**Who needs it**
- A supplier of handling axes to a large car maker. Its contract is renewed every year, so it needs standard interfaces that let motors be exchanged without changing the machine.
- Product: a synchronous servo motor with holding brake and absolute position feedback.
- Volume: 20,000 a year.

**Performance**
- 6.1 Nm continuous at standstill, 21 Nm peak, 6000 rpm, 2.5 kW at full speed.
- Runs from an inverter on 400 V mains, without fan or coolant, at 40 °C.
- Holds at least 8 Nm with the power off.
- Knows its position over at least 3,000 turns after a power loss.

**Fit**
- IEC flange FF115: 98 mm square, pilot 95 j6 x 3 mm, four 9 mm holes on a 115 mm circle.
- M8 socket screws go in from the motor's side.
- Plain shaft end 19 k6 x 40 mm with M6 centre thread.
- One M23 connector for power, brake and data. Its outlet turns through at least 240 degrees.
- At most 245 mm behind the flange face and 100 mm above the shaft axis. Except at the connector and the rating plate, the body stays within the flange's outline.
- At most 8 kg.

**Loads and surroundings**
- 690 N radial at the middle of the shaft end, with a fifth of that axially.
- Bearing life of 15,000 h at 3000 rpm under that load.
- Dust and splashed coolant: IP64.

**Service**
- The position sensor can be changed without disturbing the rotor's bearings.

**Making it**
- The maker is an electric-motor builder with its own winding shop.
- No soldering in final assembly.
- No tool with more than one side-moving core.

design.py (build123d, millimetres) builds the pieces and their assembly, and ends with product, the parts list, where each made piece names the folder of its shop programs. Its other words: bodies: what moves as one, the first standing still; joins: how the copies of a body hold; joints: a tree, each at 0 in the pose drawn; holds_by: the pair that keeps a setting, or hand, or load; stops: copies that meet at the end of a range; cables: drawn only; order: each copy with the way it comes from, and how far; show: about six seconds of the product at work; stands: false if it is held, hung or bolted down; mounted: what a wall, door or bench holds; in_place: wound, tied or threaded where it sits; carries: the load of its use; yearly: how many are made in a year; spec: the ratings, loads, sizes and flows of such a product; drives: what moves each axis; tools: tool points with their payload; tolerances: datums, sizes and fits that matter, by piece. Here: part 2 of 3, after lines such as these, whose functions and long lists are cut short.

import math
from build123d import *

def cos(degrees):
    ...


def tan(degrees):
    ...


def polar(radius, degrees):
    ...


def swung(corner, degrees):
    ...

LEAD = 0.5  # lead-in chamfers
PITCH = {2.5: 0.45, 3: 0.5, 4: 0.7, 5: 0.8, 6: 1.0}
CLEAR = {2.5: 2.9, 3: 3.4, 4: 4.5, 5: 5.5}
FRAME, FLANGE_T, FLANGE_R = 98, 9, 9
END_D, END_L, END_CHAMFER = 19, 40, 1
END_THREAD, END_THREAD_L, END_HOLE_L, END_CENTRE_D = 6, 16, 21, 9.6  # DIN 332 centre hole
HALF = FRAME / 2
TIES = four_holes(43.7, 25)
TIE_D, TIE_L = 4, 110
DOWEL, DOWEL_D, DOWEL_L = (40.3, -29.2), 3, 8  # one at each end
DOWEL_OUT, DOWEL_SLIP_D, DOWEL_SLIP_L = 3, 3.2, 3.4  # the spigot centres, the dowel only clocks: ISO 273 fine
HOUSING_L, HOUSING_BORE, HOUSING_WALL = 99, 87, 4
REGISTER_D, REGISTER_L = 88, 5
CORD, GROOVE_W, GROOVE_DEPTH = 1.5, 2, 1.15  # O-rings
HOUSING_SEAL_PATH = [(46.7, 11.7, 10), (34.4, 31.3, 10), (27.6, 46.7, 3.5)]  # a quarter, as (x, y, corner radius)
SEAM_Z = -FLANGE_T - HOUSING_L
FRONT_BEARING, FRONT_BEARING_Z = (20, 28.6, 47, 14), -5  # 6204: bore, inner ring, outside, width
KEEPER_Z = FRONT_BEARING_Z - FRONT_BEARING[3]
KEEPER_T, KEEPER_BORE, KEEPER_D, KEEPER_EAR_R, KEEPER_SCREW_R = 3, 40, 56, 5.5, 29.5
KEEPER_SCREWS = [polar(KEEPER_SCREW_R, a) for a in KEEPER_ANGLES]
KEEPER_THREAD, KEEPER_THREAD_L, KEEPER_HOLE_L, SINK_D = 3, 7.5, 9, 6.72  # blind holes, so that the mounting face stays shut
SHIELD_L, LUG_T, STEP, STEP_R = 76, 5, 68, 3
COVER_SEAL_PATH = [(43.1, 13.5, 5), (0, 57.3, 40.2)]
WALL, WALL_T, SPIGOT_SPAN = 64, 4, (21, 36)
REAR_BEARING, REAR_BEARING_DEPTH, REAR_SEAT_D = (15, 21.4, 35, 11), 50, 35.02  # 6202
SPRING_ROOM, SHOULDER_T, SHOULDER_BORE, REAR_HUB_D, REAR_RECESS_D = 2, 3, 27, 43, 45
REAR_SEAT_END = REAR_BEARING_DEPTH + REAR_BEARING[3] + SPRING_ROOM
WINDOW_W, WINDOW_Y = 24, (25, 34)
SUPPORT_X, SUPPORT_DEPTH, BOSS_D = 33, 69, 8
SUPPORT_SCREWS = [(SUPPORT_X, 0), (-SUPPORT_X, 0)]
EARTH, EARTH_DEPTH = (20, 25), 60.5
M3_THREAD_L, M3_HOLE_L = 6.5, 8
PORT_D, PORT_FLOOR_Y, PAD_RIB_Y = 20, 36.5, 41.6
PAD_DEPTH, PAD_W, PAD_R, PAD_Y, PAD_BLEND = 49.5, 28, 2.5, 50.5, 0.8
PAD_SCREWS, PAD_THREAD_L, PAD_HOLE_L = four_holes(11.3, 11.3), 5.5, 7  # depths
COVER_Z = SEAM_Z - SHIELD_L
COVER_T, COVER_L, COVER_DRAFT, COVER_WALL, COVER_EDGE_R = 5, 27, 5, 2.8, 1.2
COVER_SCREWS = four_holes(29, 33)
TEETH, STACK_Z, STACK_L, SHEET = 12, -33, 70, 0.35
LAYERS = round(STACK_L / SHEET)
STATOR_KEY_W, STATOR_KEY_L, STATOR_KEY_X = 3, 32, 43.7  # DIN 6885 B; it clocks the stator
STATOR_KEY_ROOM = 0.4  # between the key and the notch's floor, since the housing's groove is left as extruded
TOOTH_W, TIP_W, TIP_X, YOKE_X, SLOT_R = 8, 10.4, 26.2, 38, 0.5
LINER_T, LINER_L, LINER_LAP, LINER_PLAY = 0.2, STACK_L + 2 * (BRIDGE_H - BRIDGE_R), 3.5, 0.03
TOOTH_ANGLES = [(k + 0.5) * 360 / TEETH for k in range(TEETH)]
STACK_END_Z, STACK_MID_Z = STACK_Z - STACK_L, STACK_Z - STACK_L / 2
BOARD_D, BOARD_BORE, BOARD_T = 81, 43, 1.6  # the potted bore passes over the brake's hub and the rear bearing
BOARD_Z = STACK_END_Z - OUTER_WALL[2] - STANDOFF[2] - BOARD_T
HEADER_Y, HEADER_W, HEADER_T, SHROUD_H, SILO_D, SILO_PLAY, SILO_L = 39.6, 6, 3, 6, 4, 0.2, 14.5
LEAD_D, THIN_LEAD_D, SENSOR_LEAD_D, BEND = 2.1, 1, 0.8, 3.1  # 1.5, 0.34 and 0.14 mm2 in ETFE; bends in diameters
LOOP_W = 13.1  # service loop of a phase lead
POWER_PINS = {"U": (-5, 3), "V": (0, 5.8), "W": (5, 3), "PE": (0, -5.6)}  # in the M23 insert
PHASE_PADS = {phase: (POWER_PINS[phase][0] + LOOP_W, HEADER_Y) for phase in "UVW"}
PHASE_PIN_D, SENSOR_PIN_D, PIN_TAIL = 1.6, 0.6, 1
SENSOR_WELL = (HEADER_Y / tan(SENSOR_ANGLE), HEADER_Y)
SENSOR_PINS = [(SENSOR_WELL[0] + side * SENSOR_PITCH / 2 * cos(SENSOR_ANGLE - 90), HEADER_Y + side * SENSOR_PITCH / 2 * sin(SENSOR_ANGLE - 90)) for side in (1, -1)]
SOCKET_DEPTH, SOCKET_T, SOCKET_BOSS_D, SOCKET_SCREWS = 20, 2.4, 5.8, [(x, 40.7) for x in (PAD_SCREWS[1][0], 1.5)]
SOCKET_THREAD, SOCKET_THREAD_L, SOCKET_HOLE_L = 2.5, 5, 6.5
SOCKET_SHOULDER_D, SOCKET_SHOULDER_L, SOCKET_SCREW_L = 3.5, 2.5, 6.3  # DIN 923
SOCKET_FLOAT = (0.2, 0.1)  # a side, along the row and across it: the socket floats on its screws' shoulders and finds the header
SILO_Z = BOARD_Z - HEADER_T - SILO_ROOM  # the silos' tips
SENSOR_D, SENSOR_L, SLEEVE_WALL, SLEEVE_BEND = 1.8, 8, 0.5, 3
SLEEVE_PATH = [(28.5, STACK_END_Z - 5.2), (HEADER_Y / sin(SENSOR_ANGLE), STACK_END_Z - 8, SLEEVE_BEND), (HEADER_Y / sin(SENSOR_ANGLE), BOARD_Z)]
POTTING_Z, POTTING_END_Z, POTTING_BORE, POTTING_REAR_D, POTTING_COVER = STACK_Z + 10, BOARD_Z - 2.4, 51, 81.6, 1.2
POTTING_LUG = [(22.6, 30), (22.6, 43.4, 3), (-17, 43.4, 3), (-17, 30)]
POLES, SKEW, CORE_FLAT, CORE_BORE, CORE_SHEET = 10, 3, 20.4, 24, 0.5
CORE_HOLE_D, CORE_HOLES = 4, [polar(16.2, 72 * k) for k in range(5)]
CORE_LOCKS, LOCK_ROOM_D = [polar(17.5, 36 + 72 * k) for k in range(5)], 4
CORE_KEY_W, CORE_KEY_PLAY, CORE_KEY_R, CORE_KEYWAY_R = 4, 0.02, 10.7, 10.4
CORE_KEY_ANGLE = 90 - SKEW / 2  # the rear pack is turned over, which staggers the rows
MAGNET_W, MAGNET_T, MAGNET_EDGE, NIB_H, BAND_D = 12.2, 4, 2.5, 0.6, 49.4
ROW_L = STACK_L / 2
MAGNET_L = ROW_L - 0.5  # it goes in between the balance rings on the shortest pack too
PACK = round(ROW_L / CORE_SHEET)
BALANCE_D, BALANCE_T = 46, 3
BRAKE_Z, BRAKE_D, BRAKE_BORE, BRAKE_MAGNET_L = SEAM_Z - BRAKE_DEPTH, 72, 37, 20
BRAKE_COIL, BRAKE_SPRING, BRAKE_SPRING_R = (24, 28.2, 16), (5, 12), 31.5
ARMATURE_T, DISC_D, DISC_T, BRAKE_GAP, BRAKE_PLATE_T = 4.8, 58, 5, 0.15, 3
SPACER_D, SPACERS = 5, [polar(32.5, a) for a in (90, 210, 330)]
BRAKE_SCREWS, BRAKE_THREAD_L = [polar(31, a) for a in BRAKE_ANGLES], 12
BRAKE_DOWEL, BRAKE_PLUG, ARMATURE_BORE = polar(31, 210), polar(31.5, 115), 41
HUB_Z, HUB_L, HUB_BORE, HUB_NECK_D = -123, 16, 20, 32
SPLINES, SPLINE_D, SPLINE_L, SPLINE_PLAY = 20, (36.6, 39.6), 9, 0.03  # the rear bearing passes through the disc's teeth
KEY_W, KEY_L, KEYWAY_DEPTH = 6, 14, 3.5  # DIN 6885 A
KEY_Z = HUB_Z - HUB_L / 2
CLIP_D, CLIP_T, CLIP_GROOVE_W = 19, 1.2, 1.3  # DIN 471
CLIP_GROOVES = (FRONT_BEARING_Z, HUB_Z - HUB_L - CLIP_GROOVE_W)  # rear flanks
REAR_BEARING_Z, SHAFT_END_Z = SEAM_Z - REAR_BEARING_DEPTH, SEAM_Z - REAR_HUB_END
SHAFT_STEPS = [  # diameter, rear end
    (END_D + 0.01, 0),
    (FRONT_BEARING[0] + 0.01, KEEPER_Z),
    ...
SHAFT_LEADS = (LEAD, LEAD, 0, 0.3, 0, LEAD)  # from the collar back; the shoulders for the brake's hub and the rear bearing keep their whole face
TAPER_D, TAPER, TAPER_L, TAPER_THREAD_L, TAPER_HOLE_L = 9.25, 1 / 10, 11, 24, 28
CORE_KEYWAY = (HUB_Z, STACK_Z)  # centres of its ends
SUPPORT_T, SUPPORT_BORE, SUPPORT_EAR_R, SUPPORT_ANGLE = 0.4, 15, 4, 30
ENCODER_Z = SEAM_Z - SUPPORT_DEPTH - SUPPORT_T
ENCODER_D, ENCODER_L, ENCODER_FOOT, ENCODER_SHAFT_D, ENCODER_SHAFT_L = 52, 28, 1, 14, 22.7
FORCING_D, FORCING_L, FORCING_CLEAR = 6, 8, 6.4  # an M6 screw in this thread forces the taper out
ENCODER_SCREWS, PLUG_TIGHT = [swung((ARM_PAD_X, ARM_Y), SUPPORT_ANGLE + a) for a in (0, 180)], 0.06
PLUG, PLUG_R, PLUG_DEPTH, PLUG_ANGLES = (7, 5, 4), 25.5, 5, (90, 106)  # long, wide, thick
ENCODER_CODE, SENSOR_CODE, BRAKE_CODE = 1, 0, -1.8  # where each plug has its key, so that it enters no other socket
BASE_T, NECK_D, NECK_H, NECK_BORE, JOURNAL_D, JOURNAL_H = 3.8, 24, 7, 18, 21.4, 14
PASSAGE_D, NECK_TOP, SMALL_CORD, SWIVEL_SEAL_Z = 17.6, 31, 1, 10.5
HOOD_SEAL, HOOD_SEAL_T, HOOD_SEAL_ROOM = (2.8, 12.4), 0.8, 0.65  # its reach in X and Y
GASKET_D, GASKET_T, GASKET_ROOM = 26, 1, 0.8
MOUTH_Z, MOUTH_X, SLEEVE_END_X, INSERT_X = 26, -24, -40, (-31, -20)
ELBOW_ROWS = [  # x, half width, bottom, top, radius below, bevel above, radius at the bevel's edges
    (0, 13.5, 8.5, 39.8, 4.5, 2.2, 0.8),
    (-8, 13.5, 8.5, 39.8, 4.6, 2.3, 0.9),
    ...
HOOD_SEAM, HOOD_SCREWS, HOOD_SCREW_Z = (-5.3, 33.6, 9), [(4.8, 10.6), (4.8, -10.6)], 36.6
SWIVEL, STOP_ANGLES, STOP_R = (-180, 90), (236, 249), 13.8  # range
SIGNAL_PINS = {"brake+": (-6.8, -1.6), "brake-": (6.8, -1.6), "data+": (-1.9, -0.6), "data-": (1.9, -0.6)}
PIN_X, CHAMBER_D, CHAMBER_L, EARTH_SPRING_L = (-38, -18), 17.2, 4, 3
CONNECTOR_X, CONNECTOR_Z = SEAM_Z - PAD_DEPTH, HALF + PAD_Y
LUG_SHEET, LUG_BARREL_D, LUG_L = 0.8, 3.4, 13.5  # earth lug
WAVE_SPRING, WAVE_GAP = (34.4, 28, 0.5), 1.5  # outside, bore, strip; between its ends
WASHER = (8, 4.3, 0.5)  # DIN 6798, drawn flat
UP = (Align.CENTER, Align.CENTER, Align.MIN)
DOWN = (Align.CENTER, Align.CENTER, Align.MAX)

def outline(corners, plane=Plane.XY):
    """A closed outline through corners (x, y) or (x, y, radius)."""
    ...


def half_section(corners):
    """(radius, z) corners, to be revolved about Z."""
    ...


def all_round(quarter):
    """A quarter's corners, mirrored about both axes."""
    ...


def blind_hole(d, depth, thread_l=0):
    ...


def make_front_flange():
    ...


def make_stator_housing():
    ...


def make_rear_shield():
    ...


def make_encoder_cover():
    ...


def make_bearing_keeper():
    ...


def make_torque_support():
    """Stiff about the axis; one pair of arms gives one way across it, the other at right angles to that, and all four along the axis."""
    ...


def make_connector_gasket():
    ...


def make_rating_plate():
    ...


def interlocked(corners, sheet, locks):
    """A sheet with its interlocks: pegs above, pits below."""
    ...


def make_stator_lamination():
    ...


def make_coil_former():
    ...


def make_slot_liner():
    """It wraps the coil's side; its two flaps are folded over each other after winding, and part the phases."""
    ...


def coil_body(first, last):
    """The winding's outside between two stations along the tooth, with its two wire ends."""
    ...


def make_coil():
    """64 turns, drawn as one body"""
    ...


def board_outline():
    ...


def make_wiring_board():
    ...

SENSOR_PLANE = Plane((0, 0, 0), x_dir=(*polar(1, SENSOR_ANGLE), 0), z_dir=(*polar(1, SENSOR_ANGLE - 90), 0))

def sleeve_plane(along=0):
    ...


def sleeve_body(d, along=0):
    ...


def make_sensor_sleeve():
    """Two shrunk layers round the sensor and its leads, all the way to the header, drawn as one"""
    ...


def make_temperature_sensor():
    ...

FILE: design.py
def bar(first, last, wide):
    """A slot along the row of the header's pins."""
    with BuildSketch() as slot:
        SlotArc(Edge.make_line(first, last), wide)
    return slot.sketch


def make_stator_header():
    """Its foot lies at z = 0. Three wells at one end and one at the other key it."""
    wells = [*PHASE_PADS.values(), SENSOR_WELL]
    with BuildPart() as header:
        extrude(bar(SENSOR_WELL, PHASE_PADS["W"], HEADER_W), HEADER_T, dir=(0, 0, -1))
        with BuildSketch():
            add(bar(PHASE_PADS["U"], PHASE_PADS["W"], HEADER_W))
            with Locations(SENSOR_WELL):
                Circle(HEADER_W / 2)
        extrude(amount=-HEADER_T - SHROUD_H)
        with Locations(*[(x, y, -HEADER_T) for x, y in wells]):
            Cylinder(SILO_D / 2 + SILO_PLAY, SHROUD_H, align=DOWN, mode=Mode.SUBTRACT)
        for pins, d in ((PHASE_PADS.values(), PHASE_PIN_D), (SENSOR_PINS, SENSOR_PIN_D)):
            with Locations(*pins):
                Hole(d / 2)
    return header.part


def make_header_pin(d, tail):
    return ring(d, 0, tail + HEADER_T + SHROUD_H - LEAD, d / 5)


def make_stator_socket():
    """Its flange bears at z = 0. The sockets are crimped on the leads and latch in the silos; they aren't drawn"""
    tip = SILO_Z - SEAM_Z + SOCKET_DEPTH
    with BuildPart() as socket:
        for first, last, wide in ((SENSOR_WELL, PHASE_PADS["W"], HEADER_W), (*SOCKET_SCREWS, SOCKET_BOSS_D - 0.2)):
            extrude(bar(first, last, wide), SOCKET_T, dir=(0, 0, 1))
        with Locations(*[(x, y, tip - SILO_L) for x, y in (*PHASE_PADS.values(), SENSOR_WELL)]):
            Cylinder(SILO_D / 2, SILO_L, align=UP)
        chamfer(socket.edges().group_by(Axis.Z)[-1], 0.7)
        for pins, d in ((PHASE_PADS.values(), PHASE_PIN_D), (SENSOR_PINS, SENSOR_PIN_D)):
            with Locations(*[(x, y, tip) for x, y in pins]):
                Cylinder(d / 2, SHROUD_H, align=DOWN, mode=Mode.SUBTRACT)
        with BuildSketch():
            with Locations(*SOCKET_SCREWS):
                SlotOverall(*[SOCKET_SHOULDER_D + 2 * play for play in SOCKET_FLOAT])
        extrude(amount=SOCKET_T, mode=Mode.SUBTRACT)
    return socket.part


def make_socket_screw():
    """It tightens on its shoulder, and leaves the socket free under its head."""
    with BuildPart() as screw:
        add(make_screw(SOCKET_THREAD, SOCKET_SCREW_L, 5.5, 1.5, 2))
        Cylinder(SOCKET_SHOULDER_D / 2, SOCKET_SHOULDER_L, align=DOWN)
    return screw.part


def make_stator_potting():
    """Cast under vacuum round a mandrel, with the stator in its housing. It shuts in both coil heads, the board and the header's foot,
    closes the slots, and bonds the ring to the housing along its notches. What runs between wires and flaps isn't drawn"""
    bore, rear, front, lip, overhang = POTTING_BORE / 2, POTTING_REAR_D / 2, HOUSING_BORE / 2 - 0.02, BOARD_BORE / 2 - POTTING_COVER, (LINER_L - STACK_L) / 2
    under_board, half = BOARD_Z + BOARD_T + PIN_TAIL + POTTING_COVER, 180 / TEETH
    opening = bore * tan(half) - TIP_W / 2 / cos(half)
    coil, former = coil_body(TIP_X - 0.2, YOKE_X + 0.3), make_coil_former()
    with BuildPart() as potting:
        revolve(half_section([(bore, STACK_Z), (front, STACK_Z), (front, POTTING_Z), (bore, POTTING_Z)]), Axis.Z)
        with BuildSketch(Plane.XY.offset(STACK_END_Z)):
            with PolarLocations(bore + 0.1, TEETH):
                Rectangle(1, 2 * opening, align=(Align.MIN, Align.CENTER))
            with Locations(*[Rot(0, 0, a) * Pos(STATOR_KEY_X, 0) for a in TOOTH_ANGLES[1:]]):
                Rectangle(STATOR_KEY_W, STATOR_KEY_W - 0.2)
            Circle(REGISTER_D / 2 - 0.02, mode=Mode.INTERSECT)
        extrude(amount=STACK_L)
        revolve(half_section([(bore, STACK_END_Z), (bore, under_board), (lip, under_board), (lip, POTTING_END_Z), (rear, POTTING_END_Z), (rear, STACK_END_Z)]), Axis.Z)
        extrude(outline(POTTING_LUG, Plane.XY.offset(POTTING_END_Z)), under_board - POTTING_END_Z + 0.2, dir=(0, 0, 1))
        with BuildSketch(Plane.XY.offset(STACK_END_Z - overhang)):
            RegularPolygon(YOKE_X + 0.1, TEETH, major_radius=False)
            RegularPolygon(TIP_X - 0.1, TEETH, major_radius=False, mode=Mode.SUBTRACT)
        extrude(amount=LINER_L, mode=Mode.SUBTRACT)
        for shape, place in ((coil, Pos(0, 0, STACK_MID_Z)), (former, Pos(0, 0, STACK_Z)), (former, Pos(0, 0, STACK_END_Z) * Rot(180, 0, 0))):
            with PolarLocations(0, TEETH, TOOTH_ANGLES[0]):
                add(place * shape, mode=Mode.SUBTRACT)
        extrude(Pos(0, 0, BOARD_Z) * board_outline(), BOARD_T, mode=Mode.SUBTRACT)
        extrude(Pos(0, 0, BOARD_Z) * bar(SENSOR_WELL, PHASE_PADS["W"], HEADER_W), HEADER_T, dir=(0, 0, -1), mode=Mode.SUBTRACT)
        with Locations(*[(x, y, BOARD_Z + BOARD_T) for x, y in PHASE_PADS.values()]):
            Cylinder(PHASE_PIN_D / 2, PIN_TAIL, align=UP, mode=Mode.SUBTRACT)
        add(sleeve_body(SENSOR_D + 2 * SLEEVE_WALL), mode=Mode.SUBTRACT)
    return potting.part


# ---------------------------------------------------------------- rotor

def shaft_corners(steps=SHAFT_STEPS):
    """The outside from the shaft end to the rear; each seat has its lead-in on the side from which it is filled."""
    (end_d, _), (seat_d, seat_z), (collar_d, _) = steps[:3]
    seat = seat_d / 2
    corners = [(end_d / 2 - END_CHAMFER, END_L), (end_d / 2, END_L - END_CHAMFER), (end_d / 2, 0), (seat - 0.25, 0), (seat, -0.25), (seat, seat_z), (collar_d / 2, seat_z)]
    for (d, z), (next_d, _), chamfered in zip(steps[2:], [*steps[3:], (0, 0)], SHAFT_LEADS):
        corners += [(d / 2, z + chamfered)] * bool(chamfered) + [(d / 2 - chamfered, z)] + [(next_d / 2, z)] * bool(next_d)
    return corners


def make_shaft():
    mouth, floor = TAPER_D / 2, (TAPER_D - TAPER * TAPER_L) / 2
    with BuildPart() as shaft:
        revolve(half_section([(0, END_L), *shaft_corners(), (mouth + LEAD, SHAFT_END_Z), (mouth - LEAD * TAPER / 2, SHAFT_END_Z + LEAD), (floor, SHAFT_END_Z + TAPER_L), (0, SHAFT_END_Z + TAPER_L)]), Axis.Z)
        with Locations(*[(0, 0, z) for z in CLIP_GROOVES]):
            add(ring(FRAME, CLIP_D, CLIP_GROOVE_W), mode=Mode.SUBTRACT)
        with Locations((0, 0, END_L)):
            add(blind_hole(END_THREAD, END_HOLE_L, END_THREAD_L), mode=Mode.SUBTRACT)
            Cone(0, END_CENTRE_D / 2, END_CENTRE_D / 2 / tan(30), align=DOWN, mode=Mode.SUBTRACT)
        with Locations(Location((0, 0, SHAFT_END_Z), (180, 0, 0))):
            add(blind_hole(5, TAPER_HOLE_L, TAPER_THREAD_L), mode=Mode.SUBTRACT)
        with BuildSketch(Plane((0, HUB_BORE / 2 - KEYWAY_DEPTH, KEY_Z), x_dir=(0, 0, 1), z_dir=(0, 1, 0))):
            SlotOverall(KEY_L, KEY_W)
        extrude(amount=KEY_W, mode=Mode.SUBTRACT)
        with BuildSketch(Plane((0, CORE_KEYWAY_R, sum(CORE_KEYWAY) / 2), x_dir=(0, 0, 1), z_dir=(0, 1, 0))):
            SlotCenterToCenter(CORE_KEYWAY[1] - CORE_KEYWAY[0], CORE_KEY_W)
        extrude(amount=CORE_KEY_W, mode=Mode.SUBTRACT)
    return shaft.part


def core_corners():
    """Ten flats, with a nib between each two magnets."""
    y = MAGNET_W / 2 + 0.1
    one = [(CORE_FLAT + NIB_H, -y, 0.3), (CORE_FLAT, -y, 0.1), (CORE_FLAT, y, 0.1), (CORE_FLAT + NIB_H, y, 0.3)]
    return [swung(c, k * 360 / POLES) for k in range(POLES) for c in one]


def make_rotor_lamination():
    with BuildPart() as lamination:
        add(interlocked(core_corners(), CORE_SHEET, CORE_LOCKS))
        with BuildSketch():
            Circle(CORE_BORE / 2)
            with PolarLocations(CORE_KEY_R, 1, CORE_KEY_ANGLE):
                RectangleRounded(CORE_KEY_W, CORE_KEY_W - CORE_KEY_PLAY, 0.3, align=(Align.MIN, Align.CENTER), mode=Mode.SUBTRACT)
            with Locations(*CORE_HOLES):
                Circle(CORE_HOLE_D / 2)
        extrude(amount=CORE_SHEET, mode=Mode.SUBTRACT)
    return lamination.part


def magnet_section():
    y, edge = MAGNET_W / 2, CORE_FLAT + MAGNET_EDGE
    with BuildSketch() as section:
        with BuildLine():
            Polyline((edge, y), (CORE_FLAT, y), (CORE_FLAT, -y), (edge, -y))
            ThreePointArc((edge, -y), (CORE_FLAT + MAGNET_T, 0), (edge, y))
        make_face()
    return section.sketch


def make_magnet():
    with BuildPart() as magnet:
        extrude(magnet_section(), MAGNET_L, dir=(0, 0, 1))
    return magnet.part


def make_magnet_band():
    """Glass tape; its resin fills the valleys between the crowns."""
    with BuildPart() as band:
        for row in range(2):
            with BuildSketch(Plane.XY.offset(row * ROW_L).rotated((0, 0, row * SKEW))):
                Circle(BAND_D / 2)
                Circle(math.hypot(CORE_FLAT + MAGNET_EDGE, MAGNET_W / 2) + 0.1, mode=Mode.SUBTRACT)
                with PolarLocations(0, POLES):
                    add(magnet_section(), mode=Mode.SUBTRACT)
            extrude(amount=ROW_L)
    return band.part


def make_balance_ring():
    """Its holes clear the pack's pegs. The rotor is balanced with hub and key on, by milling this rim; the cuts aren't drawn"""
    with BuildPart() as plate:
        add(ring(BALANCE_D, CORE_BORE, BALANCE_T))
        with Locations(*CORE_LOCKS):
            Hole(LOCK_ROOM_D / 2)
    return plate.part


# ---------------------------------------------------------------- standard parts

def ring(outside, bore, length, edge=0):
    with BuildPart() as part:
        Cylinder(outside / 2, length, align=UP)
        if edge:
            chamfer(part.edges().filter_by(GeomType.CIRCLE), edge)
        if bore:
            Hole(bore / 2)
    return part.part


def race(bearing):
    """Radius of the balls' path, and of a ball."""
    bore, _, outside, _ = bearing
    return (bore + outside) / 4, 0.15 * (outside - bore)


def make_inner_ring(bearing):
    """With the balls and their cage."""
    (bore, outside, _, width), (path, ball) = bearing, race(bearing)
    with BuildPart() as inner:
        add(ring(outside, bore, width))
        chamfer(inner.edges().filter_by(GeomType.CIRCLE).sort_by(SortBy.RADIUS)[:2], 0.3)
        with Locations((0, 0, width / 2 - 0.5)):
            add(ring(2 * path + ball, 2 * path - ball, 1))
        with Locations((0, 0, width / 2)), PolarLocations(path, 8):
            Sphere(ball, rotation=(0, 0, 90))
    return inner.part


CREEP_RINGS = (1.8, REAR_BEARING[3] - 1.8)  # O-rings in the rear bearing's outer ring
SMALL_GROOVE = (1.3, 0.8)  # wide, deep


def small_groove(d):
    """The groove for a small O-ring in a round face, about z = 0."""
    wide, deep = SMALL_GROOVE
    return Pos(0, 0, -wide / 2) * ring(d + 1, d - 2 * deep, wide)


def make_outer_ring(bearing, grooves=()):
    """With its two seals."""
    (_, inner, outside, width), (path, ball) = bearing, race(bearing)
    lip, land = inner / 2 + 0.3, path + 0.6 * ball
    with BuildPart() as outer:
        revolve(half_section([
            (outside / 2, 0.3), (outside / 2, width - 0.3), (outside / 2 - 0.3, width), (land, width), (land, width - 0.4), (lip, width - 0.4), (lip, width - 1.2), (land, width - 1.2),
            (land, 1.2), (lip, 1.2), (lip, 0.4), (land, 0.4), (land, 0), (outside / 2 - 0.3, 0)]), Axis.Z)
        with Locations((0, 0, width / 2)):
            Torus(path, ball + 0.03, mode=Mode.SUBTRACT)
        for z in grooves:
            add(Pos(0, 0, z) * small_groove(outside), mode=Mode.SUBTRACT)
    return outer.part


def make_o_ring(bore, cord=CORD):
    with BuildPart() as seal:
        Torus((bore + cord) / 2, cord / 2)
    return seal.part


def make_laid_o_ring(quarter):
    """An O-ring as it lies in a groove that isn't round."""
    path = outline(all_round(quarter)).wire()
    with BuildPart() as seal:
        with BuildSketch(Plane(path @ 0, z_dir=path % 0)):
            Circle(CORD / 2)
        sweep(path=path)
    return seal.part


def make_screw(d, length, head_d, head_h, key, sunk=False):
    """A socket screw; the face that bears on the work, or a countersunk head's top, lies at z = 0."""
    r, tip = d / 2, 0.12 * d
    head = [(0, 0), (head_d / 2, 0), (r, r - head_d / 2)] if sunk else [(0, head_h), (head_d / 2 - 0.1 * d, head_h), (head_d / 2, head_h - 0.1 * d), (head_d / 2, 0), (r, 0)]
    with BuildPart() as screw:
        revolve(half_section([*head, (r, tip - length), (r - tip, -length), (0, -length)]), Axis.Z)
        with BuildSketch(Plane.XY.offset(0 if sunk else head_h)):
            RegularPolygon(key / 2, 6, major_radius=False)
        extrude(amount=-0.6 * head_h, mode=Mode.SUBTRACT)
    return screw.part


def make_circlip():
    with BuildPart() as clip:
        with BuildSketch():
            with Locations((0, -0.5)):
                Circle(CLIP_D / 2 + 2.1)
            with Locations((2.6, CLIP_D / 2 + 1.8), (-2.6, CLIP_D / 2 + 1.8)):
                Circle(2)
                Circle(1, mode=Mode.SUBTRACT)
            Circle(CLIP_D / 2, mode=Mode.SUBTRACT)
            Rectangle(1.6, CLIP_D, align=(Align.CENTER, Align.MIN), mode=Mode.SUBTRACT)
        extrude(amount=CLIP_T)
    return clip.part


def make_wave_spring():
    """An open ring of three waves, squeezed from 3.3 to 2. Drawn 0.2 into the shield and the bearing"""
    (outside, bore, thick), height = WAVE_SPRING, SPRING_ROOM + 0.4
    wave = [(a, (height - thick) * (1 + cos(3 * a)) / 2) for a in range(0, 360, 15)]
    edges = [Edge.make_spline([(*polar(r, a), z) for a, z in wave], periodic=True) for r in (bore / 2, outside / 2)]
    with BuildPart() as spring:
        extrude(Face.make_surface_from_curves(*edges), thick, dir=(0, 0, 1))
        Box(outside, WAVE_GAP, 4 * height, align=(Align.MIN, Align.CENTER, Align.CENTER), mode=Mode.SUBTRACT)
    return spring.part


def make_key():
    with BuildPart() as key:
        with BuildSketch():
            SlotOverall(KEY_L, KEY_W)
        extrude(amount=KEY_W)
    return key.part


def make_stator_key():
    with BuildPart() as key:
        Box(STATOR_KEY_W, STATOR_KEY_W, STATOR_KEY_L, align=UP)
        chamfer(key.edges(), 0.25)
    return key.part


def make_earth_lug():
    with BuildPart() as lug:
        with BuildSketch():
            Circle(BOSS_D / 2)
            Rectangle(LUG_L - 2, LUG_BARREL_D - 1, align=(Align.MIN, Align.CENTER))
            Circle(4.3 / 2, mode=Mode.SUBTRACT)
        extrude(amount=LUG_SHEET)
        with BuildSketch(Plane.YZ.offset(LUG_L)):
            with Locations((0, LUG_BARREL_D / 2 + 0.05)):
                Circle(LUG_BARREL_D / 2)
        extrude(amount=-6)
    return lug.part


# ---------------------------------------------------------------- brake (bought), drawn released

DISC_Z = BRAKE_MAGNET_L + ARMATURE_T + BRAKE_GAP / 2
BRAKE_PLUG_PLACE = Pos(*BRAKE_PLUG) * Rot(0, 0, 90) * Rot(0, 90, 0)


def make_brake_magnet():
    inner, outer, depth = BRAKE_COIL
    with BuildPart() as magnet:
        add(ring(BRAKE_D, BRAKE_BORE, BRAKE_MAGNET_L, LEAD))
        with Locations((0, 0, BRAKE_MAGNET_L - depth)):
            add(ring(2 * outer, 2 * inner, depth), mode=Mode.SUBTRACT)
        with Locations((0, 0, BRAKE_MAGNET_L)), PolarLocations(BRAKE_SPRING_R, 6):
            Cylinder(BRAKE_SPRING[0] / 2 + 0.1, BRAKE_SPRING[1], align=DOWN, mode=Mode.SUBTRACT)
        with Locations(*BRAKE_SCREWS):
            Cylinder(4 / 2, BRAKE_THREAD_L, align=UP, mode=Mode.SUBTRACT)
        with Locations(BRAKE_DOWEL):
            Cylinder(DOWEL_D / 2, DOWEL_L - DOWEL_OUT, align=UP, mode=Mode.SUBTRACT)
        extrude(BRAKE_PLUG_PLACE * plug_section(BRAKE_CODE, PLUG_TIGHT), PLUG[0] / 2, both=True, mode=Mode.SUBTRACT)
    return magnet.part


def make_brake_coil():
    inner, outer, depth = BRAKE_COIL
    return ring(2 * outer, 2 * inner, depth - 0.5)


def make_brake_spring():
    return ring(BRAKE_SPRING[0], BRAKE_SPRING[0] - 2, BRAKE_SPRING[1])


def make_brake_armature():
    with BuildPart() as armature:
        add(ring(BRAKE_D, ARMATURE_BORE, ARMATURE_T))
        with Locations(*SPACERS):
            Hole(SPACER_D / 2 + 0.1)
    return armature.part


def make_brake_plate():
    """The counter plate on its three spacers."""
    gap = ARMATURE_T + DISC_T + BRAKE_GAP
    with BuildPart() as plate:
        with Locations((0, 0, gap)):
            add(ring(BRAKE_D, ARMATURE_BORE, BRAKE_PLATE_T, LEAD))
        with Locations(*SPACERS):
            Cylinder(SPACER_D / 2, gap, align=UP)
    return plate.part


def spline_corners(play=0):
    root, tip, step = SPLINE_D[0] / 2 + play, SPLINE_D[1] / 2 + play, 360 / SPLINES
    return [polar(r, (k + part) * step) for k in range(SPLINES) for r, part in ((root, -0.33), (tip, -0.17), (tip, 0.17), (root, 0.33))]


def make_brake_disc():
    with BuildPart() as disc:
        Cylinder(DISC_D / 2, DISC_T, align=UP)
        extrude(outline(spline_corners(SPLINE_PLAY)), DISC_T, dir=(0, 0, 1), mode=Mode.SUBTRACT)
    return disc.part


def make_brake_hub():
    """Its teeth are bevelled at the end that the disc meets."""
    root, tip = SPLINE_D[0] / 2, SPLINE_D[1] / 2
    with BuildPart() as hub:
        extrude(outline(spline_corners()), SPLINE_L, dir=(0, 0, -1))
        revolve(half_section([(root - LEAD, -SPLINE_L), (tip + LEAD, -SPLINE_L), (tip + LEAD, 1.5 - SPLINE_L)]), Axis.Z, mode=Mode.SUBTRACT)
        Cylinder(HUB_NECK_D / 2, HUB_L, align=DOWN)
        Hole(HUB_BORE / 2)
        Box(KEY_W, HUB_BORE / 2 + 2.8, HUB_L, align=(Align.CENTER, Align.MIN, Align.MAX), mode=Mode.SUBTRACT)
        Cone(HUB_BORE / 2 - 1, HUB_BORE / 2 + LEAD, 1 + LEAD, align=DOWN, mode=Mode.SUBTRACT)
    return hub.part


# ---------------------------------------------------------------- encoder (bought)

ENCODER_ROOM = (ENCODER_D - 10, 10, ENCODER_L - 2)  # across, from, to


def plug_section(code, tight=0):
    """A plug seen along its way in, with its key."""
    _, wide, thick = PLUG
    with BuildSketch(Plane.YZ) as section:
        Rectangle(wide - tight, thick)
        with Locations((code, -thick / 2)):
            Rectangle(1, 1.2)
    return section.sketch


def make_encoder_case():
    room_d, room_from, room_to = ENCODER_ROOM
    with BuildPart() as case:
        with Locations((0, 0, -ENCODER_L)):
            add(ring(ENCODER_D, ENCODER_SHAFT_D + 0.1, ENCODER_L - ENCODER_FOOT, LEAD))
        with Locations((0, 0, -room_from)):
            Cylinder(room_d / 2, room_to - room_from, align=DOWN, mode=Mode.SUBTRACT)
        with Locations(*ENCODER_SCREWS):
            Cylinder(BOSS_D / 2, ENCODER_FOOT, align=DOWN)
            Cylinder(3 / 2, M3_THREAD_L, align=DOWN, mode=Mode.SUBTRACT)
        for angle, code in zip(PLUG_ANGLES, (ENCODER_CODE, SENSOR_CODE)):
            extrude(Rot(0, 0, angle) * Pos(PLUG_R - PLUG[0] / 2, 0, -PLUG_DEPTH) * plug_section(code, PLUG_TIGHT), PLUG[0], mode=Mode.SUBTRACT)
    return case.part


def make_encoder_board():
    return ring(ENCODER_ROOM[0], ENCODER_SHAFT_D + 2, BOARD_T)


def make_encoder_shaft():
    """Taper 1:10, with the code disc. The M5 screw passes freely through the forcing thread in its nose."""
    mouth, r, disc = SHAFT_END_Z - ENCODER_Z, ENCODER_SHAFT_D / 2, -ENCODER_ROOM[1] - 2
    nose = mouth + TAPER_L - 1
    with BuildPart() as shaft:
        revolve(half_section([
            (FORCING_D / 2, nose), ((TAPER_D - TAPER * (TAPER_L - 1)) / 2, nose), ((TAPER_D + TAPER * (mouth + ENCODER_FOOT)) / 2, -ENCODER_FOOT), (r, -ENCODER_FOOT),
            (r, disc), (18, disc), (18, disc - 1), (r, disc - 1), (r, -ENCODER_SHAFT_L), (FORCING_CLEAR / 2, -ENCODER_SHAFT_L), (FORCING_CLEAR / 2, nose - FORCING_L), (FORCING_D / 2, nose - FORCING_L)]), Axis.Z)
    return shaft.part


def make_plug(code):
    with BuildPart() as plug:
        extrude(plug_section(code), PLUG[0] / 2, both=True)
    return plug.part


# ---------------------------------------------------------------- connector (bought)

def stop_section(first, last, z0, z1):
    return half_section([(NECK_D / 2 + 0.05, z0), (STOP_R, z0), (STOP_R, z1), (NECK_D / 2 + 0.05, z1)]).rotate(Axis.Z, first), Axis.Z, last - first


def make_connector_base():
    with BuildPart() as base:
        with BuildSketch():
            RectangleRounded(PAD_W, PAD_W, PAD_R)
        extrude(amount=BASE_T)
        chamfer(base.edges().group_by(Axis.Z)[0], 0.4)
        Cylinder(NECK_D / 2, NECK_H, align=UP)
        Cylinder(JOURNAL_D / 2, JOURNAL_H, align=UP)
        with Locations((0, 0, JOURNAL_H - 1)):
            Cylinder(JOURNAL_D / 2 + 0.5, 1, align=UP)
        revolve(*stop_section(*STOP_ANGLES, BASE_T, NECK_H + 1))
        add(Pos(0, 0, SWIVEL_SEAL_Z) * small_groove(JOURNAL_D), mode=Mode.SUBTRACT)
        Hole(NECK_BORE / 2)
        Cylinder(GASKET_D / 2 + 0.4, GASKET_ROOM, align=UP, mode=Mode.SUBTRACT)
        with Locations(*PAD_SCREWS):
            Hole(CLEAR[2.5] / 2)
    return base.part


def lead_passage():
    with BuildPart() as passage:
        Cylinder(NECK_BORE / 2, NECK_TOP, align=UP)
        for d, x in ((PASSAGE_D, 0), (PORT_D, INSERT_X[1])):
            with BuildSketch(Plane.YZ.offset(x)):
                with Locations((0, MOUTH_Z)):
                    Circle(d / 2)
            extrude(amount=MOUTH_X)
    return passage.part


def hood_corners(half, bottom, top, below, bevel, edge):
    """One side of a section."""
    return [(half, bottom, below), (half, top - bevel, edge), (half - bevel, top, edge)]


def connector_body():
    """Elbow and hood as one shell."""
    _, _, bottom, top, below, _, _ = ELBOW_ROWS[0]
    sides = [(x, hood_corners(*row)) for x, *row in ELBOW_ROWS]
    with BuildPart() as shell:
        loft([outline(side + [(-y, z, r) for y, z, r in side[::-1]], Plane.YZ.offset(x)) for x, side in sides])
        revolve(outline([(0, bottom), *sides[0][1], (0, top)], Plane.YZ), Axis.Z, -180)
        with Locations(*[(x, y, bottom + below - 1) for x, y in HOOD_SCREWS]):
            Cylinder(2.8, HOOD_SEAM[1] - bottom - below + 0.5, align=UP)
        with Locations(*[(x, y, HOOD_SCREW_Z) for x, y in HOOD_SCREWS]):
            Cylinder(3.3, 5, align=UP, mode=Mode.SUBTRACT)
        with Locations((9.8, 4, top), (9.8, -4, top)):
            Box(3.4, 3.6, 3, mode=Mode.SUBTRACT)
        add(lead_passage(), mode=Mode.SUBTRACT)
    return shell.part


def seam_section(grown=0):
    x, z, r = HOOD_SEAM
    return outline([(x - grown, 0), (PAD_W, 0), (PAD_W, z + grown), (x - grown, z + grown, r + grown)], Plane.XZ)


def make_hood_seal(thick=HOOD_SEAL_T):
    """One closed band inside the seam: over the passage, down both its sides, and round the back of the neck."""
    (front, half), foot = HOOD_SEAL, JOURNAL_H + 1
    with BuildPart() as seal:
        extrude(seam_section(thick), half, both=True)
        with Locations((0, 0, foot)):
            Cylinder(NECK_D / 2, thick, align=UP)
        extrude(seam_section(), PAD_W, both=True, mode=Mode.SUBTRACT)
        with Locations((front, 0, foot)):
            Box(PAD_W, PAD_W, PAD_W, align=(Align.MAX, Align.CENTER, Align.MIN), mode=Mode.INTERSECT)
        add(lead_passage(), mode=Mode.SUBTRACT)
    return seal.part

def make_connector_elbow():
    with BuildPart() as elbow:
        add(connector_body())
        extrude(seam_section(), PAD_W, both=True, mode=Mode.INTERSECT)
        with Locations((0, 0, NECK_H + 0.05)):
            add(ring(NECK_D, NECK_BORE, JOURNAL_H + 1 - NECK_H))
        first, last = STOP_ANGLES[1] - SWIVEL[0] - 360, STOP_ANGLES[0] - SWIVEL[1]
        revolve(*stop_section(first, last, NECK_H - 0.4, ELBOW_ROWS[0][2]))
        revolve(half_section([(NECK_D / 2 - 1, NECK_H + 0.05), (STOP_R - 0.4, NECK_H + 0.05), (STOP_R - 0.4, ELBOW_ROWS[0][2]), (NECK_D / 2 - 1, ELBOW_ROWS[0][2])]).rotate(Axis.Z, first), Axis.Z, last - first)
        Cylinder(JOURNAL_D / 2 + 0.03, JOURNAL_H, align=UP, mode=Mode.SUBTRACT)
        with Locations((0, 0, JOURNAL_H - 1.05)):
            Cylinder(JOURNAL_D / 2 + 0.55, 1.1, align=UP, mode=Mode.SUBTRACT)
        with Locations(*[(x, y, HOOD_SCREW_Z) for x, y in HOOD_SCREWS]):
            Cylinder(2.5 / 2, 10, align=DOWN, mode=Mode.SUBTRACT)
    return elbow.part


def make_connector_hood():
    with BuildPart() as hood:
        add(connector_body())
        extrude(seam_section(), PAD_W, both=True, mode=Mode.SUBTRACT)
        Cylinder(NECK_D / 2 + 0.05, JOURNAL_H + 1.1, align=UP, mode=Mode.SUBTRACT)
        add(make_hood_seal(HOOD_SEAL_ROOM), mode=Mode.SUBTRACT)
        with Locations(*HOOD_SCREWS):
            Hole(CLEAR[2.5] / 2)
    return hood.part


SLEEVE_SEAL_X = MOUTH_X - 1.4


def make_connector_sleeve():
    """M23 x 1 with two bayonet flats; the mouth looks along +Z, and the hood ends at z = 0."""
    end, root, crest, groove = MOUTH_X - SLEEVE_END_X, 10.6, 11.5, MOUTH_X - SLEEVE_SEAL_X
    thread = [corner for k in range(6) for corner in ((root, 4.6 + k), (crest, 5 + k), (crest, 5.1 + k), (root, 5.5 + k))]
    with BuildPart() as sleeve:
        revolve(half_section([
            (9, MOUTH_X - INSERT_X[1]), (PORT_D / 2, MOUTH_X - INSERT_X[1]), (PORT_D / 2, 0), (crest, 0), (crest, groove - 0.9), (10.5, groove - 0.9), (10.5, groove + 0.9),
            (crest - 0.2, groove + 0.9), (crest - 0.2, 3), (root, 3), *thread, (root, end - 0.4), (root - 0.4, end), (9.6, end), (9.3, end - 0.5), (9.3, MOUTH_X - INSERT_X[0]), (9, MOUTH_X - INSERT_X[0])]), Axis.Z)
        with Locations((0, 0, 3)), PolarLocations(root + 0.9, 2, 90):
            Box(2, PAD_W, 8, align=UP, mode=Mode.SUBTRACT)
        with Locations((9.1, 0, MOUTH_X - INSERT_X[0])):
            Box(1.4, 1.6, end - 1 - MOUTH_X + INSERT_X[0], align=UP)
    return sleeve.part


def make_earth_spring():
    """It bonds the earth contact to the sleeve, and so to the hood and the elbow."""
    with BuildPart() as spring:
        with BuildSketch():
            with Locations((POWER_PINS["PE"][1], 0)):
                Circle(1.6)
                Rectangle(NECK_BORE, 2, align=(Align.MAX, Align.CENTER))
                Circle(1, mode=Mode.SUBTRACT)
            Circle(9, mode=Mode.INTERSECT)
        extrude(amount=EARTH_SPRING_L)
    return spring.part


def make_contact_insert():
    """Each crimp lies in a chamber of its own."""
    with BuildPart() as insert:
        Cylinder(9, INSERT_X[1] - INSERT_X[0], align=UP)
        Cylinder(CHAMBER_D / 2, CHAMBER_L, align=DOWN)
        for pins, d in ((POWER_PINS, 2), (SIGNAL_PINS, 1)):
            with Locations(*[(z, y) for y, z in pins.values()]):
                Hole(d / 2)
                Cylinder(d / 2 + 0.45, CHAMBER_L, align=DOWN, mode=Mode.SUBTRACT)
        add(make_earth_spring(), mode=Mode.SUBTRACT)
    return insert.part


def make_contact(d):
    """A pin with its crimp barrel."""
    length, barrel = PIN_X[1] - PIN_X[0], PIN_X[1] - INSERT_X[1]
    with BuildPart() as contact:
        revolve(half_section([(0, 0), (d / 2 + 0.4, 0), (d / 2 + 0.4, barrel), (d / 2, barrel), (d / 2, length, 0.4 * d), (0, length)]), Axis.Z)
    return contact.part


# ---------------------------------------------------------------- places

MOTOR = Pos(0, 0, HALF) * Location(Plane.YZ)
CONNECTOR = Pos(CONNECTOR_X, 0, CONNECTOR_Z)
FLIP = Rot(180, 0, 0)


def at(z, xy=(0, 0), turn=0):
    """A place along the motor's axis."""
    return MOTOR * Pos(*xy, z) * Rot(0, 0, turn)


def in_mouth(x, yz=(0, 0)):
    return CONNECTOR * Pos(x, yz[0], MOUTH_Z + yz[1]) * Rot(0, -90, 0)


PACKS = [at(STACK_MID_Z, turn=SKEW / 2), at(STACK_MID_Z, turn=-SKEW / 2) * Rot(0, 180, 0)]  # front and rear, from the middle outward
MAGNET_PLACES = [pack * Rot(0, 0, k * 360 / POLES) for pack in PACKS for k in range(POLES)]
SOCKET_Z, PIN_TIP_Z = SEAM_Z - SOCKET_DEPTH, BOARD_Z - HEADER_T - SHROUD_H + LEAD
PLUG_PLACES = [at(ENCODER_Z - PLUG_DEPTH, turn=a) * Pos(PLUG_R, 0, 0) for a in PLUG_ANGLES]

if __name__ == "__main__":
    tooth, core, magnet, former, liner, coil = make_stator_lamination(), make_rotor_lamination(), make_magnet(), make_coil_former(), make_slot_liner(), make_coil()
    balance_ring, circlip, dowel, spring = make_balance_ring(), make_circlip(), ring(DOWEL_D, 0, DOWEL_L, 0.3), make_brake_spring()
    tie, cover_screw, keeper_screw = make_screw(TIE_D, TIE_L, 7, 2.8, 2.5), make_screw(3, 10, 5.5, 2, 2), make_screw(KEEPER_THREAD, 10, SINK_D, 1.86, 2, sunk=True)
    brake_screw, support_screw, connector_screw = make_screw(4, 30, 7, 4, 3), make_screw(3, 5, 5.7, 1.65, 2), make_screw(2.5, 8, 4.5, 2.5, 2)
    power_contact, signal_contact, housing_seal = make_contact(2), make_contact(1), make_laid_o_ring(HOUSING_SEAL_PATH)
    phase_pin, sensor_pin, socket_screw = make_header_pin(PHASE_PIN_D, BOARD_T + PIN_TAIL), make_header_pin(SENSOR_PIN_D, 0), make_socket_screw()
    creep_ring = make_o_ring(REAR_BEARING[2] - SMALL_GROOVE[1] - SMALL_CORD, SMALL_CORD)
    assembly = Compound(children=[
        at(0) * make_front_flange(),  # Front flange-1
        at(-FLANGE_T) * make_stator_housing(),  # Stator housing-1
        at(SEAM_Z) * make_rear_shield(),  # Rear shield-1
        at(COVER_Z) * make_encoder_cover(),  # Encoder cover-1
        at(KEEPER_Z - KEEPER_T) * make_bearing_keeper(),  # Bearing keeper-1
        *[at(KEEPER_Z - KEEPER_T, xy) * FLIP * keeper_screw for xy in KEEPER_SCREWS],  # Keeper screw
        *[at(SEAM_Z - LUG_T, xy) * FLIP * tie for xy in TIES],  # Housing screw
        *[at(COVER_Z - COVER_T, xy) * FLIP * cover_screw for xy in COVER_SCREWS],  # Cover screw
        *[at(z, DOWEL) * dowel for z in (DOWEL_OUT - FLANGE_T - DOWEL_L, SEAM_Z - DOWEL_OUT)],  # Dowel
        *[at(z) * housing_seal for z in (GROOVE_DEPTH / 2 - FLANGE_T, SEAM_Z - GROOVE_DEPTH / 2)],  # Housing O-ring
        at(COVER_Z + GROOVE_DEPTH / 2) * make_laid_o_ring(COVER_SEAL_PATH),  # Cover O-ring-1
        Pos(-FLANGE_T - HOUSING_L / 2, HALF, HALF) * Rot(-90, 0, 0) * make_rating_plate(),  # Rating plate-1
        *[at(STACK_END_Z + k * SHEET, turn=a) * tooth for a in TOOTH_ANGLES for k in range(LAYERS)],  # Stator lamination
        *[place * former for a in TOOTH_ANGLES for place in (at(STACK_Z, turn=a), at(STACK_END_Z, turn=a) * FLIP)],  # Coil former
        *[place * liner for a in TOOTH_ANGLES for place in (at(STACK_MID_Z, turn=a), at(STACK_MID_Z, turn=a) * FLIP)],  # Slot liner
        *[at(STACK_MID_Z, turn=a) * coil for a in TOOTH_ANGLES],  # Coil
        at(STACK_END_Z, turn=TOOTH_ANGLES[0]) * Pos(STATOR_KEY_X + STATOR_KEY_ROOM, 0, 0) * make_stator_key(),  # Stator key-1
        at(BOARD_Z) * make_wiring_board(),  # Wiring board-1
        at(BOARD_Z) * make_stator_header(),  # Stator header-1
        *[at(PIN_TIP_Z, xy) * phase_pin for xy in PHASE_PADS.values()],  # Phase pin
        *[at(PIN_TIP_Z, xy) * sensor_pin for xy in SENSOR_PINS],  # Sensor pin
        at(0) * sleeve_plane(2 * SLEEVE_WALL).location * make_temperature_sensor(),  # Temperature sensor-1
        at(0) * make_sensor_sleeve(),  # Sensor sleeve-1
        at(0) * make_stator_potting(),  # Stator potting-1
        at(SOCKET_Z) * make_stator_socket(),  # Stator socket-1
        *[at(SOCKET_Z + SOCKET_SHOULDER_L, xy) * socket_screw for xy in SOCKET_SCREWS],  # Socket screw
        at(0) * make_shaft(),  # Shaft-1
        *[pack * Pos(0, 0, ROW_L) * balance_ring for pack in PACKS],  # Balance ring
        *[pack * Pos(0, 0, k * CORE_SHEET) * core for pack in PACKS for k in range(PACK)],  # Rotor lamination
        *[place * magnet for place in MAGNET_PLACES],  # Magnet
        at(STACK_END_Z, turn=-SKEW / 2) * make_magnet_band(),  # Magnet band-1
        at(KEEPER_Z) * make_inner_ring(FRONT_BEARING),  # Front bearing inner ring-1
        at(KEEPER_Z) * make_outer_ring(FRONT_BEARING),  # Front bearing outer ring-1
        *[at(z) * circlip for z in CLIP_GROOVES],  # Circlip
        at(REAR_BEARING_Z - REAR_BEARING[3]) * make_inner_ring(REAR_BEARING),  # Rear bearing inner ring-1
        at(REAR_BEARING_Z - REAR_BEARING[3]) * make_outer_ring(REAR_BEARING, CREEP_RINGS),  # Rear bearing outer ring-1
        *[at(REAR_BEARING_Z - REAR_BEARING[3] + z) * creep_ring for z in CREEP_RINGS],  # Bearing O-ring
        at(SEAM_Z - REAR_SEAT_END - 0.2) * make_wave_spring(),  # Wave spring-1
        Pos(KEY_Z, 0, HALF + HUB_BORE / 2 - KEYWAY_DEPTH) * make_key(),  # Brake key-1
        at(HUB_Z) * make_brake_hub(),  # Brake hub-1
        at(BRAKE_Z + DISC_Z) * make_brake_disc(),  # Brake disc-1
        at(BRAKE_Z) * make_brake_magnet(),  # Brake magnet-1
        at(BRAKE_Z + BRAKE_MAGNET_L - BRAKE_COIL[2]) * make_brake_coil(),  # Brake coil-1
        *[at(BRAKE_Z + BRAKE_MAGNET_L - BRAKE_SPRING[1], polar(BRAKE_SPRING_R, 60 * k)) * spring for k in range(6)],  # Brake spring
        at(BRAKE_Z + BRAKE_MAGNET_L) * make_brake_armature(),  # Brake armature-1
        at(BRAKE_Z + BRAKE_MAGNET_L) * make_brake_plate(),  # Brake plate-1
        *[at(SEAM_Z - WALL - WALL_T, xy) * FLIP * brake_screw for xy in BRAKE_SCREWS],  # Brake screw
        at(BRAKE_Z - DOWEL_OUT, BRAKE_DOWEL) * dowel,  # Dowel-3
        at(BRAKE_Z) * BRAKE_PLUG_PLACE * make_plug(BRAKE_CODE),  # Brake plug-1
        at(SEAM_Z - EARTH_DEPTH, EARTH, 180) * make_earth_lug(),  # Earth lug-1
        at(SEAM_Z - EARTH_DEPTH + LUG_SHEET, EARTH) * ring(*WASHER),  # Earth washer-1
        at(SEAM_Z - EARTH_DEPTH + LUG_SHEET + WASHER[2], EARTH) * make_screw(4, 8, 7, 4, 3),  # Earth screw-1
        at(ENCODER_Z) * make_encoder_case(),  # Encoder case-1
        at(ENCODER_Z - ENCODER_ROOM[1] - 7) * make_encoder_board(),  # Encoder board-1
        at(ENCODER_Z) * make_encoder_shaft(),  # Encoder shaft-1
        at(ENCODER_Z - ENCODER_SHAFT_L) * FLIP * make_screw(5, 45, 8.5, 5, 4),  # Encoder screw-1
        at(ENCODER_Z) * make_torque_support(),  # Torque support-1
        *[at(ENCODER_Z + SUPPORT_T, xy) * support_screw for xy in ENCODER_SCREWS],  # Support screw
        *[at(ENCODER_Z, xy) * FLIP * support_screw for xy in SUPPORT_SCREWS],  # Support screw
        PLUG_PLACES[0] * make_plug(ENCODER_CODE),  # Encoder plug-1
        PLUG_PLACES[1] * make_plug(SENSOR_CODE),  # Sensor plug-1
        CONNECTOR * Pos(0, 0, (GASKET_ROOM - GASKET_T) / 2) * make_connector_gasket(),  # Connector gasket-1
        CONNECTOR * make_connector_base(),  # Connector base-1
        CONNECTOR * make_connector_elbow(),  # Connector elbow-1
        CONNECTOR * make_connector_hood(),  # Connector hood-1
        CONNECTOR * Pos(0, 0, (HOOD_SEAL_ROOM - HOOD_SEAL_T) / 2) * make_hood_seal(),  # Hood seal-1
        CONNECTOR * Pos(0, 0, SWIVEL_SEAL_Z) * make_o_ring(JOURNAL_D - SMALL_GROOVE[1] - SMALL_CORD, SMALL_CORD),  # Swivel O-ring-1
        in_mouth(MOUTH_X) * make_connector_sleeve(),  # Connector sleeve-1
        in_mouth(SLEEVE_SEAL_X) * make_o_ring(21),  # Sleeve O-ring-1
        in_mouth(INSERT_X[1]) * make_contact_insert(),  # Contact insert-1
        in_mouth(INSERT_X[1]) * make_earth_spring(),  # Earth spring-1
        *[in_mouth(PIN_X[1], yz) * power_contact for yz in POWER_PINS.values()],  # Power contact
        *[in_mouth(PIN_X[1], yz) * signal_contact for yz in SIGNAL_PINS.values()],  # Signal contact
        *[CONNECTOR * Pos(x, y, BASE_T) * connector_screw for x, y in PAD_SCREWS],  # Connector screw
        *[CONNECTOR * Pos(x, y, HOOD_SCREW_Z) * connector_screw for x, y in HOOD_SCREWS],  # Connector screw
    ])


# ---------------------------------------------------------------- product

def copies(piece, count, first=1):
    return [f"{piece}-{k}" for k in range(first, first + count)]


def made(folder, material, finish, **more):
    return {"folder": folder, "material": material, "finish": finish, **more}


def bought(name, finish, material, grams, **more):
    return {"bought": name, "finish": finish, "material": material, "grams": grams, **more}


def thread(d, xy, start, end, male=False):
    return {"male": male, "d": d, "pitch": PITCH[d], "from": [*xy, start], "to": [*xy, end]}


def put(names, way=None, travel=0):
    names = [names] if isinstance(names, str) else names
    return {"put": names, "from": way, "travel": travel} if way else {"put": names}


FRONT, REAR, ABOVE = [1, 0, 0], [-1, 0, 0], [0, 0, 1]
SEGMENTS = [copies("Stator lamination", LAYERS, 1 + k * LAYERS) for k in range(TEETH)]
CORES = [copies("Rotor lamination", PACK, 1 + k * PACK) for k in range(2)]
CORE = CORES[0] + CORES[1]
BRAKE_PARTS = ["Brake magnet-1", "Brake coil-1", *copies("Brake spring", 6), "Brake armature-1", "Brake plate-1", "Brake disc-1"]
HEADER_PARTS = ["Stator header-1", *copies("Phase pin", 3), *copies("Sensor pin", 2)]
ENCODER_PLUGS = ["Encoder plug-1", "Sensor plug-1"]
HOOD = ["Connector hood-1", "Hood seal-1", "Connector sleeve-1", "Sleeve O-ring-1", "Contact insert-1", "Earth spring-1", *copies("Power contact", 4), *copies("Signal contact", 4)]


def pack_steps(pack, way):
    """The die presses each sheet onto the last; the pack leaves it as one part."""
    return [put(pack[0]), *[put(lamination, way, 2) for lamination in pack[1:]]]


def pack_join(pack):
    return [*pack[:2], "press"]


def tooth_steps(k):
    across = polar(1, TOOTH_ANGLES[k] + 90)
    return [
        *pack_steps(SEGMENTS[k], FRONT),
        put(f"Coil former-{2 * k + 1}", FRONT, 10), put(f"Coil former-{2 * k + 2}", REAR, 10),
        put(f"Slot liner-{2 * k + 1}", [0, *across], 15), put(f"Slot liner-{2 * k + 2}", [0, -across[0], -across[1]], 15),
        {"put": [f"Coil-{k + 1}"], "in_place": "wound"}]


def tooth_joins(k):
    """The twelve wound packs are laser welded into a ring, and potted."""
    stack, coil = SEGMENTS[k], f"Coil-{k + 1}"
    formers, liners = copies("Coil former", 2, 2 * k + 1), copies("Slot liner", 2, 2 * k + 1)
    return [pack_join(stack), *[[a, b, "weld"] for a, b in zip(stack[1:], stack[2:])], [stack[LAYERS // 2], SEGMENTS[k - 1][LAYERS // 2], "weld"],
            [formers[0], stack[-1], "glue"], [formers[1], stack[0], "glue"], *[[coil, part, "glue"] for part in (*formers, *liners, "Stator potting-1")],
            [coil, "Wiring board-1", "solder"]]


def lead(d, finish, corners, radius=None):
    """A lead along corners in the motor's own axes (Z along the shaft, Y up), bent at each. Above the swivel it turns with the connector."""
    points = [Vector(corner) for corner in corners]
    ways = [(b - a).normalized() for a, b in zip(points, points[1:])]
    stops = [(points[0], ways[0])]
    for point, before, after in zip(points[1:], ways, ways[1:]):
        reach = (radius or BEND * d) * tan(before.get_angle(after) / 2)
        stops += [(point - before * reach, before), (point + after * reach, after)]
    stops = [stop for stop, following in zip(stops, [*stops[1:], (points[-1], 0)]) if (stop[0] - following[0]).length > 0.3] + [(points[-1], ways[-1])]
    return {"d": d, "finish": finish, "through": [["connector" if p.Y > PAD_Y + JOURNAL_H else "frame", [p.Z, p.X, HALF + p.Y], [way.Z, way.X, way.Y]] for p, way in stops]}


def from_contact(pin, drop_z):
    """From a contact's crimp to where the lead turns down the swivel's neck."""
    x, y = pin[0], PAD_Y + MOUTH_Z + pin[1]
    return [(x, y, CONNECTOR_X + PIN_X[1]), (x, y, drop_z)]


# Ways of the leads in the room behind the brake
DROP_Z = {"V": CONNECTOR_X - 0.3, "W": CONNECTOR_X - 2.8, "U": CONNECTOR_X - 5.3, "PE": CONNECTOR_X - 6, "data": CONNECTOR_X + 6.5, "brake": CONNECTOR_X + 3.2}
SOCKET_END_Z, PORT_END_Y, WINDOW_MID_Y = SILO_Z - SILO_L, 44, sum(WINDOW_Y) / 2 + 1
BRAKE_LOOP = [(-6.8, 24), (-19, 16.5), (-29.5, 25), (-22, BRAKE_PLUG[1] + 6)]


def phase_lead(phase):
    """Its loop holds 25 mm spare; the swivel takes 5 at most."""
    (start, _), (x, y), z = POWER_PINS[phase], PHASE_PADS[phase], DROP_Z[phase]
    return lead(LEAD_D, "black plastic", [*from_contact(POWER_PINS[phase], z), (start, y - LOOP_W, z), (x, y - LOOP_W, z), (x, y, z), (x, y, SOCKET_END_Z)])


def earth_lead():
    """Its bow holds 10 mm spare; the swivel takes 7 at most."""
    z, y, bow = SEAM_Z - EARTH_DEPTH + LUG_BARREL_D / 2, EARTH[1], 7
    return lead(LEAD_D, "green plastic", [
        *from_contact(POWER_PINS["PE"], DROP_Z["PE"]), (0, PORT_END_Y, DROP_Z["PE"]), (-bow, PORT_END_Y - bow, z), (-bow, y, z), (EARTH[0] - LUG_L, y, z)])


def brake_lead(pin, side, colour):
    """Its loop lets the plug be put in before the brake enters the shield."""
    x, z, pole = BRAKE_LOOP[0][0], BRAKE_Z - PLUG[0] / 2 - 4 - 0.6 * side, (BRAKE_PLUG[0] + side, BRAKE_PLUG[1])
    down = from_contact(SIGNAL_PINS[pin], z + 3) if SIGNAL_PINS[pin][0] < 0 else [
        *from_contact(SIGNAL_PINS[pin], DROP_Z["brake"]), (-x, PAD_Y + 18, DROP_Z["brake"]), (x, PAD_Y + 4, DROP_Z["brake"])]
    return lead(THIN_LEAD_D, colour, [*down, (x, PORT_END_Y, z + 3), *[(*xy, z) for xy in BRAKE_LOOP], (*pole, z), (*pole, BRAKE_Z - PLUG[0] / 2)])


def to_encoder(plug, side, window_x):
    """Through the window in the shield's wall, to one pole of a plug."""
    x, y = swung((PLUG_R + 2.2, -side), PLUG_ANGLES[plug])
    return [(window_x, WINDOW_MID_Y, SEAM_Z - WALL - 1), (x, y, ENCODER_Z - 1), (x, y, ENCODER_Z - PLUG_DEPTH + PLUG[2] / 2)]


def data_lead(pin, side, colour):
    """It bows out through the front of the neck, with 13 mm spare."""
    x, z = SIGNAL_PINS[pin][0], DROP_Z["W"]
    return lead(THIN_LEAD_D, colour, [
        *from_contact(SIGNAL_PINS[pin], DROP_Z["data"]), (x, PORT_END_Y, DROP_Z["data"]), (x, PORT_END_Y, z), (x, WINDOW_MID_Y, z), *to_encoder(0, side, x)])


def sensor_tail(k):
    """In the sleeve, from the sensor to its pin in the header."""
    aside = Vector(SENSOR_PINS[k]) - Vector(SENSOR_WELL)
    corners = [sleeve_plane(2 * SLEEVE_WALL + SENSOR_L).origin, *[SENSOR_PLANE.from_local_coords(Vector(c[:2])) for c in SLEEVE_PATH[1:]]]
    return lead(SENSOR_LEAD_D, "white plastic", [corner + aside for corner in corners], SLEEVE_BEND)


def sensor_lead(k):
    (x, y), side = SENSOR_PINS[k], 1 - 2 * k
    z, window_x = SEAM_Z - WALL + 3.5 + 0.5 * side, 4 - WINDOW_W / 2 + side
    return lead(SENSOR_LEAD_D, "white plastic", [(x, y, SOCKET_END_Z), (x, y, z), (window_x, WINDOW_MID_Y, z), *to_encoder(1, side, window_x)])


PAINT = "#242221 paint"
FIXED_BEARING, FLOATING_BEARING = "deep-groove ball bearing 6204-2RS C3, 20 x 47 x 14", "deep-groove ball bearing 6202-2RS C3 with two anti-creep O-rings, 15 x 35 x 11"
BRAKE = "spring-applied holding brake 72 x 33, 10 Nm, 24 V DC 18 W"
ENCODER = "absolute multiturn encoder 52 x 28, 20 + 12 bit, taper shaft 1:10 with M6 forcing thread, 7 to 12 V"
RECEPTACLE = "M23 hybrid receptacle, angled, friction swivel, base 28 x 28, IP67, shell earthed, 4 x 30 A 630 V + 4 signal contacts"
HEADER = "keyed blind-mate board header, 3 x 30 A 630 V + 2 signal pins"
SENSOR = "Pt1000 winding sensor in a double sleeve, reinforced insulation, tested at 4 kV"
PLUG_NAME = "keyed plug, 2 poles, pitch 2"

product = {
    "name": "Synchronous servo motor, 98 flange, with holding brake",
    "yearly": 20000,
    "pieces": {
        "Front flange": made("front_flange", "aluminium A380", PAINT, inside="aluminium"),
        "Stator housing": made("stator_housing", "aluminium 6063-T6", PAINT, inside="aluminium"),
        "Rear shield": made("rear_shield", "aluminium A380", PAINT, inside="aluminium"),
        "Encoder cover": made("encoder_cover", "aluminium A380", PAINT, inside="aluminium"),
        "Shaft": made("shaft", "steel C45", "polished steel"),
        "Stator lamination": made("stator_lamination", "electrical steel M270-35A", "steel"),
        "Rotor lamination": made("rotor_lamination", "electrical steel M400-50A", "steel"),
        "Coil former": made("coil_former", "PPS-GF40", "brown plastic"),
        "Slot liner": made("slot_liner", "PET", "white plastic", flexible=True),  # aramid-faced polyester film, class F
        "Wiring board": made("wiring_board", "FR4", "green plastic"),
        "Balance ring": made("balance_ring", "brass C260", "brass"),
        "Bearing keeper": made("bearing_keeper", "structural steel S355", "zinc steel"),
        "Torque support": made("torque_support", "stainless spring steel 301", "stainless steel"),
        "Connector gasket": made("connector_gasket", "rubber FKM", "black rubber"),
        "Rating plate": made("rating_plate", "PET", "silver plastic"),
        "Coil": bought("enamelled copper wire 0.71, grade 2, class H, 64 turns", "copper", "copper", 42),
        "Magnet": bought("NdFeB magnet N42SH 12.2 x 4 x 34.5, crowned", "nickel", "NdFeB", 11.3),
        "Magnet band": bought("resin-impregnated glass banding tape 0.25 x 20", "#c9b777 plastic", "glass fibre", 18),
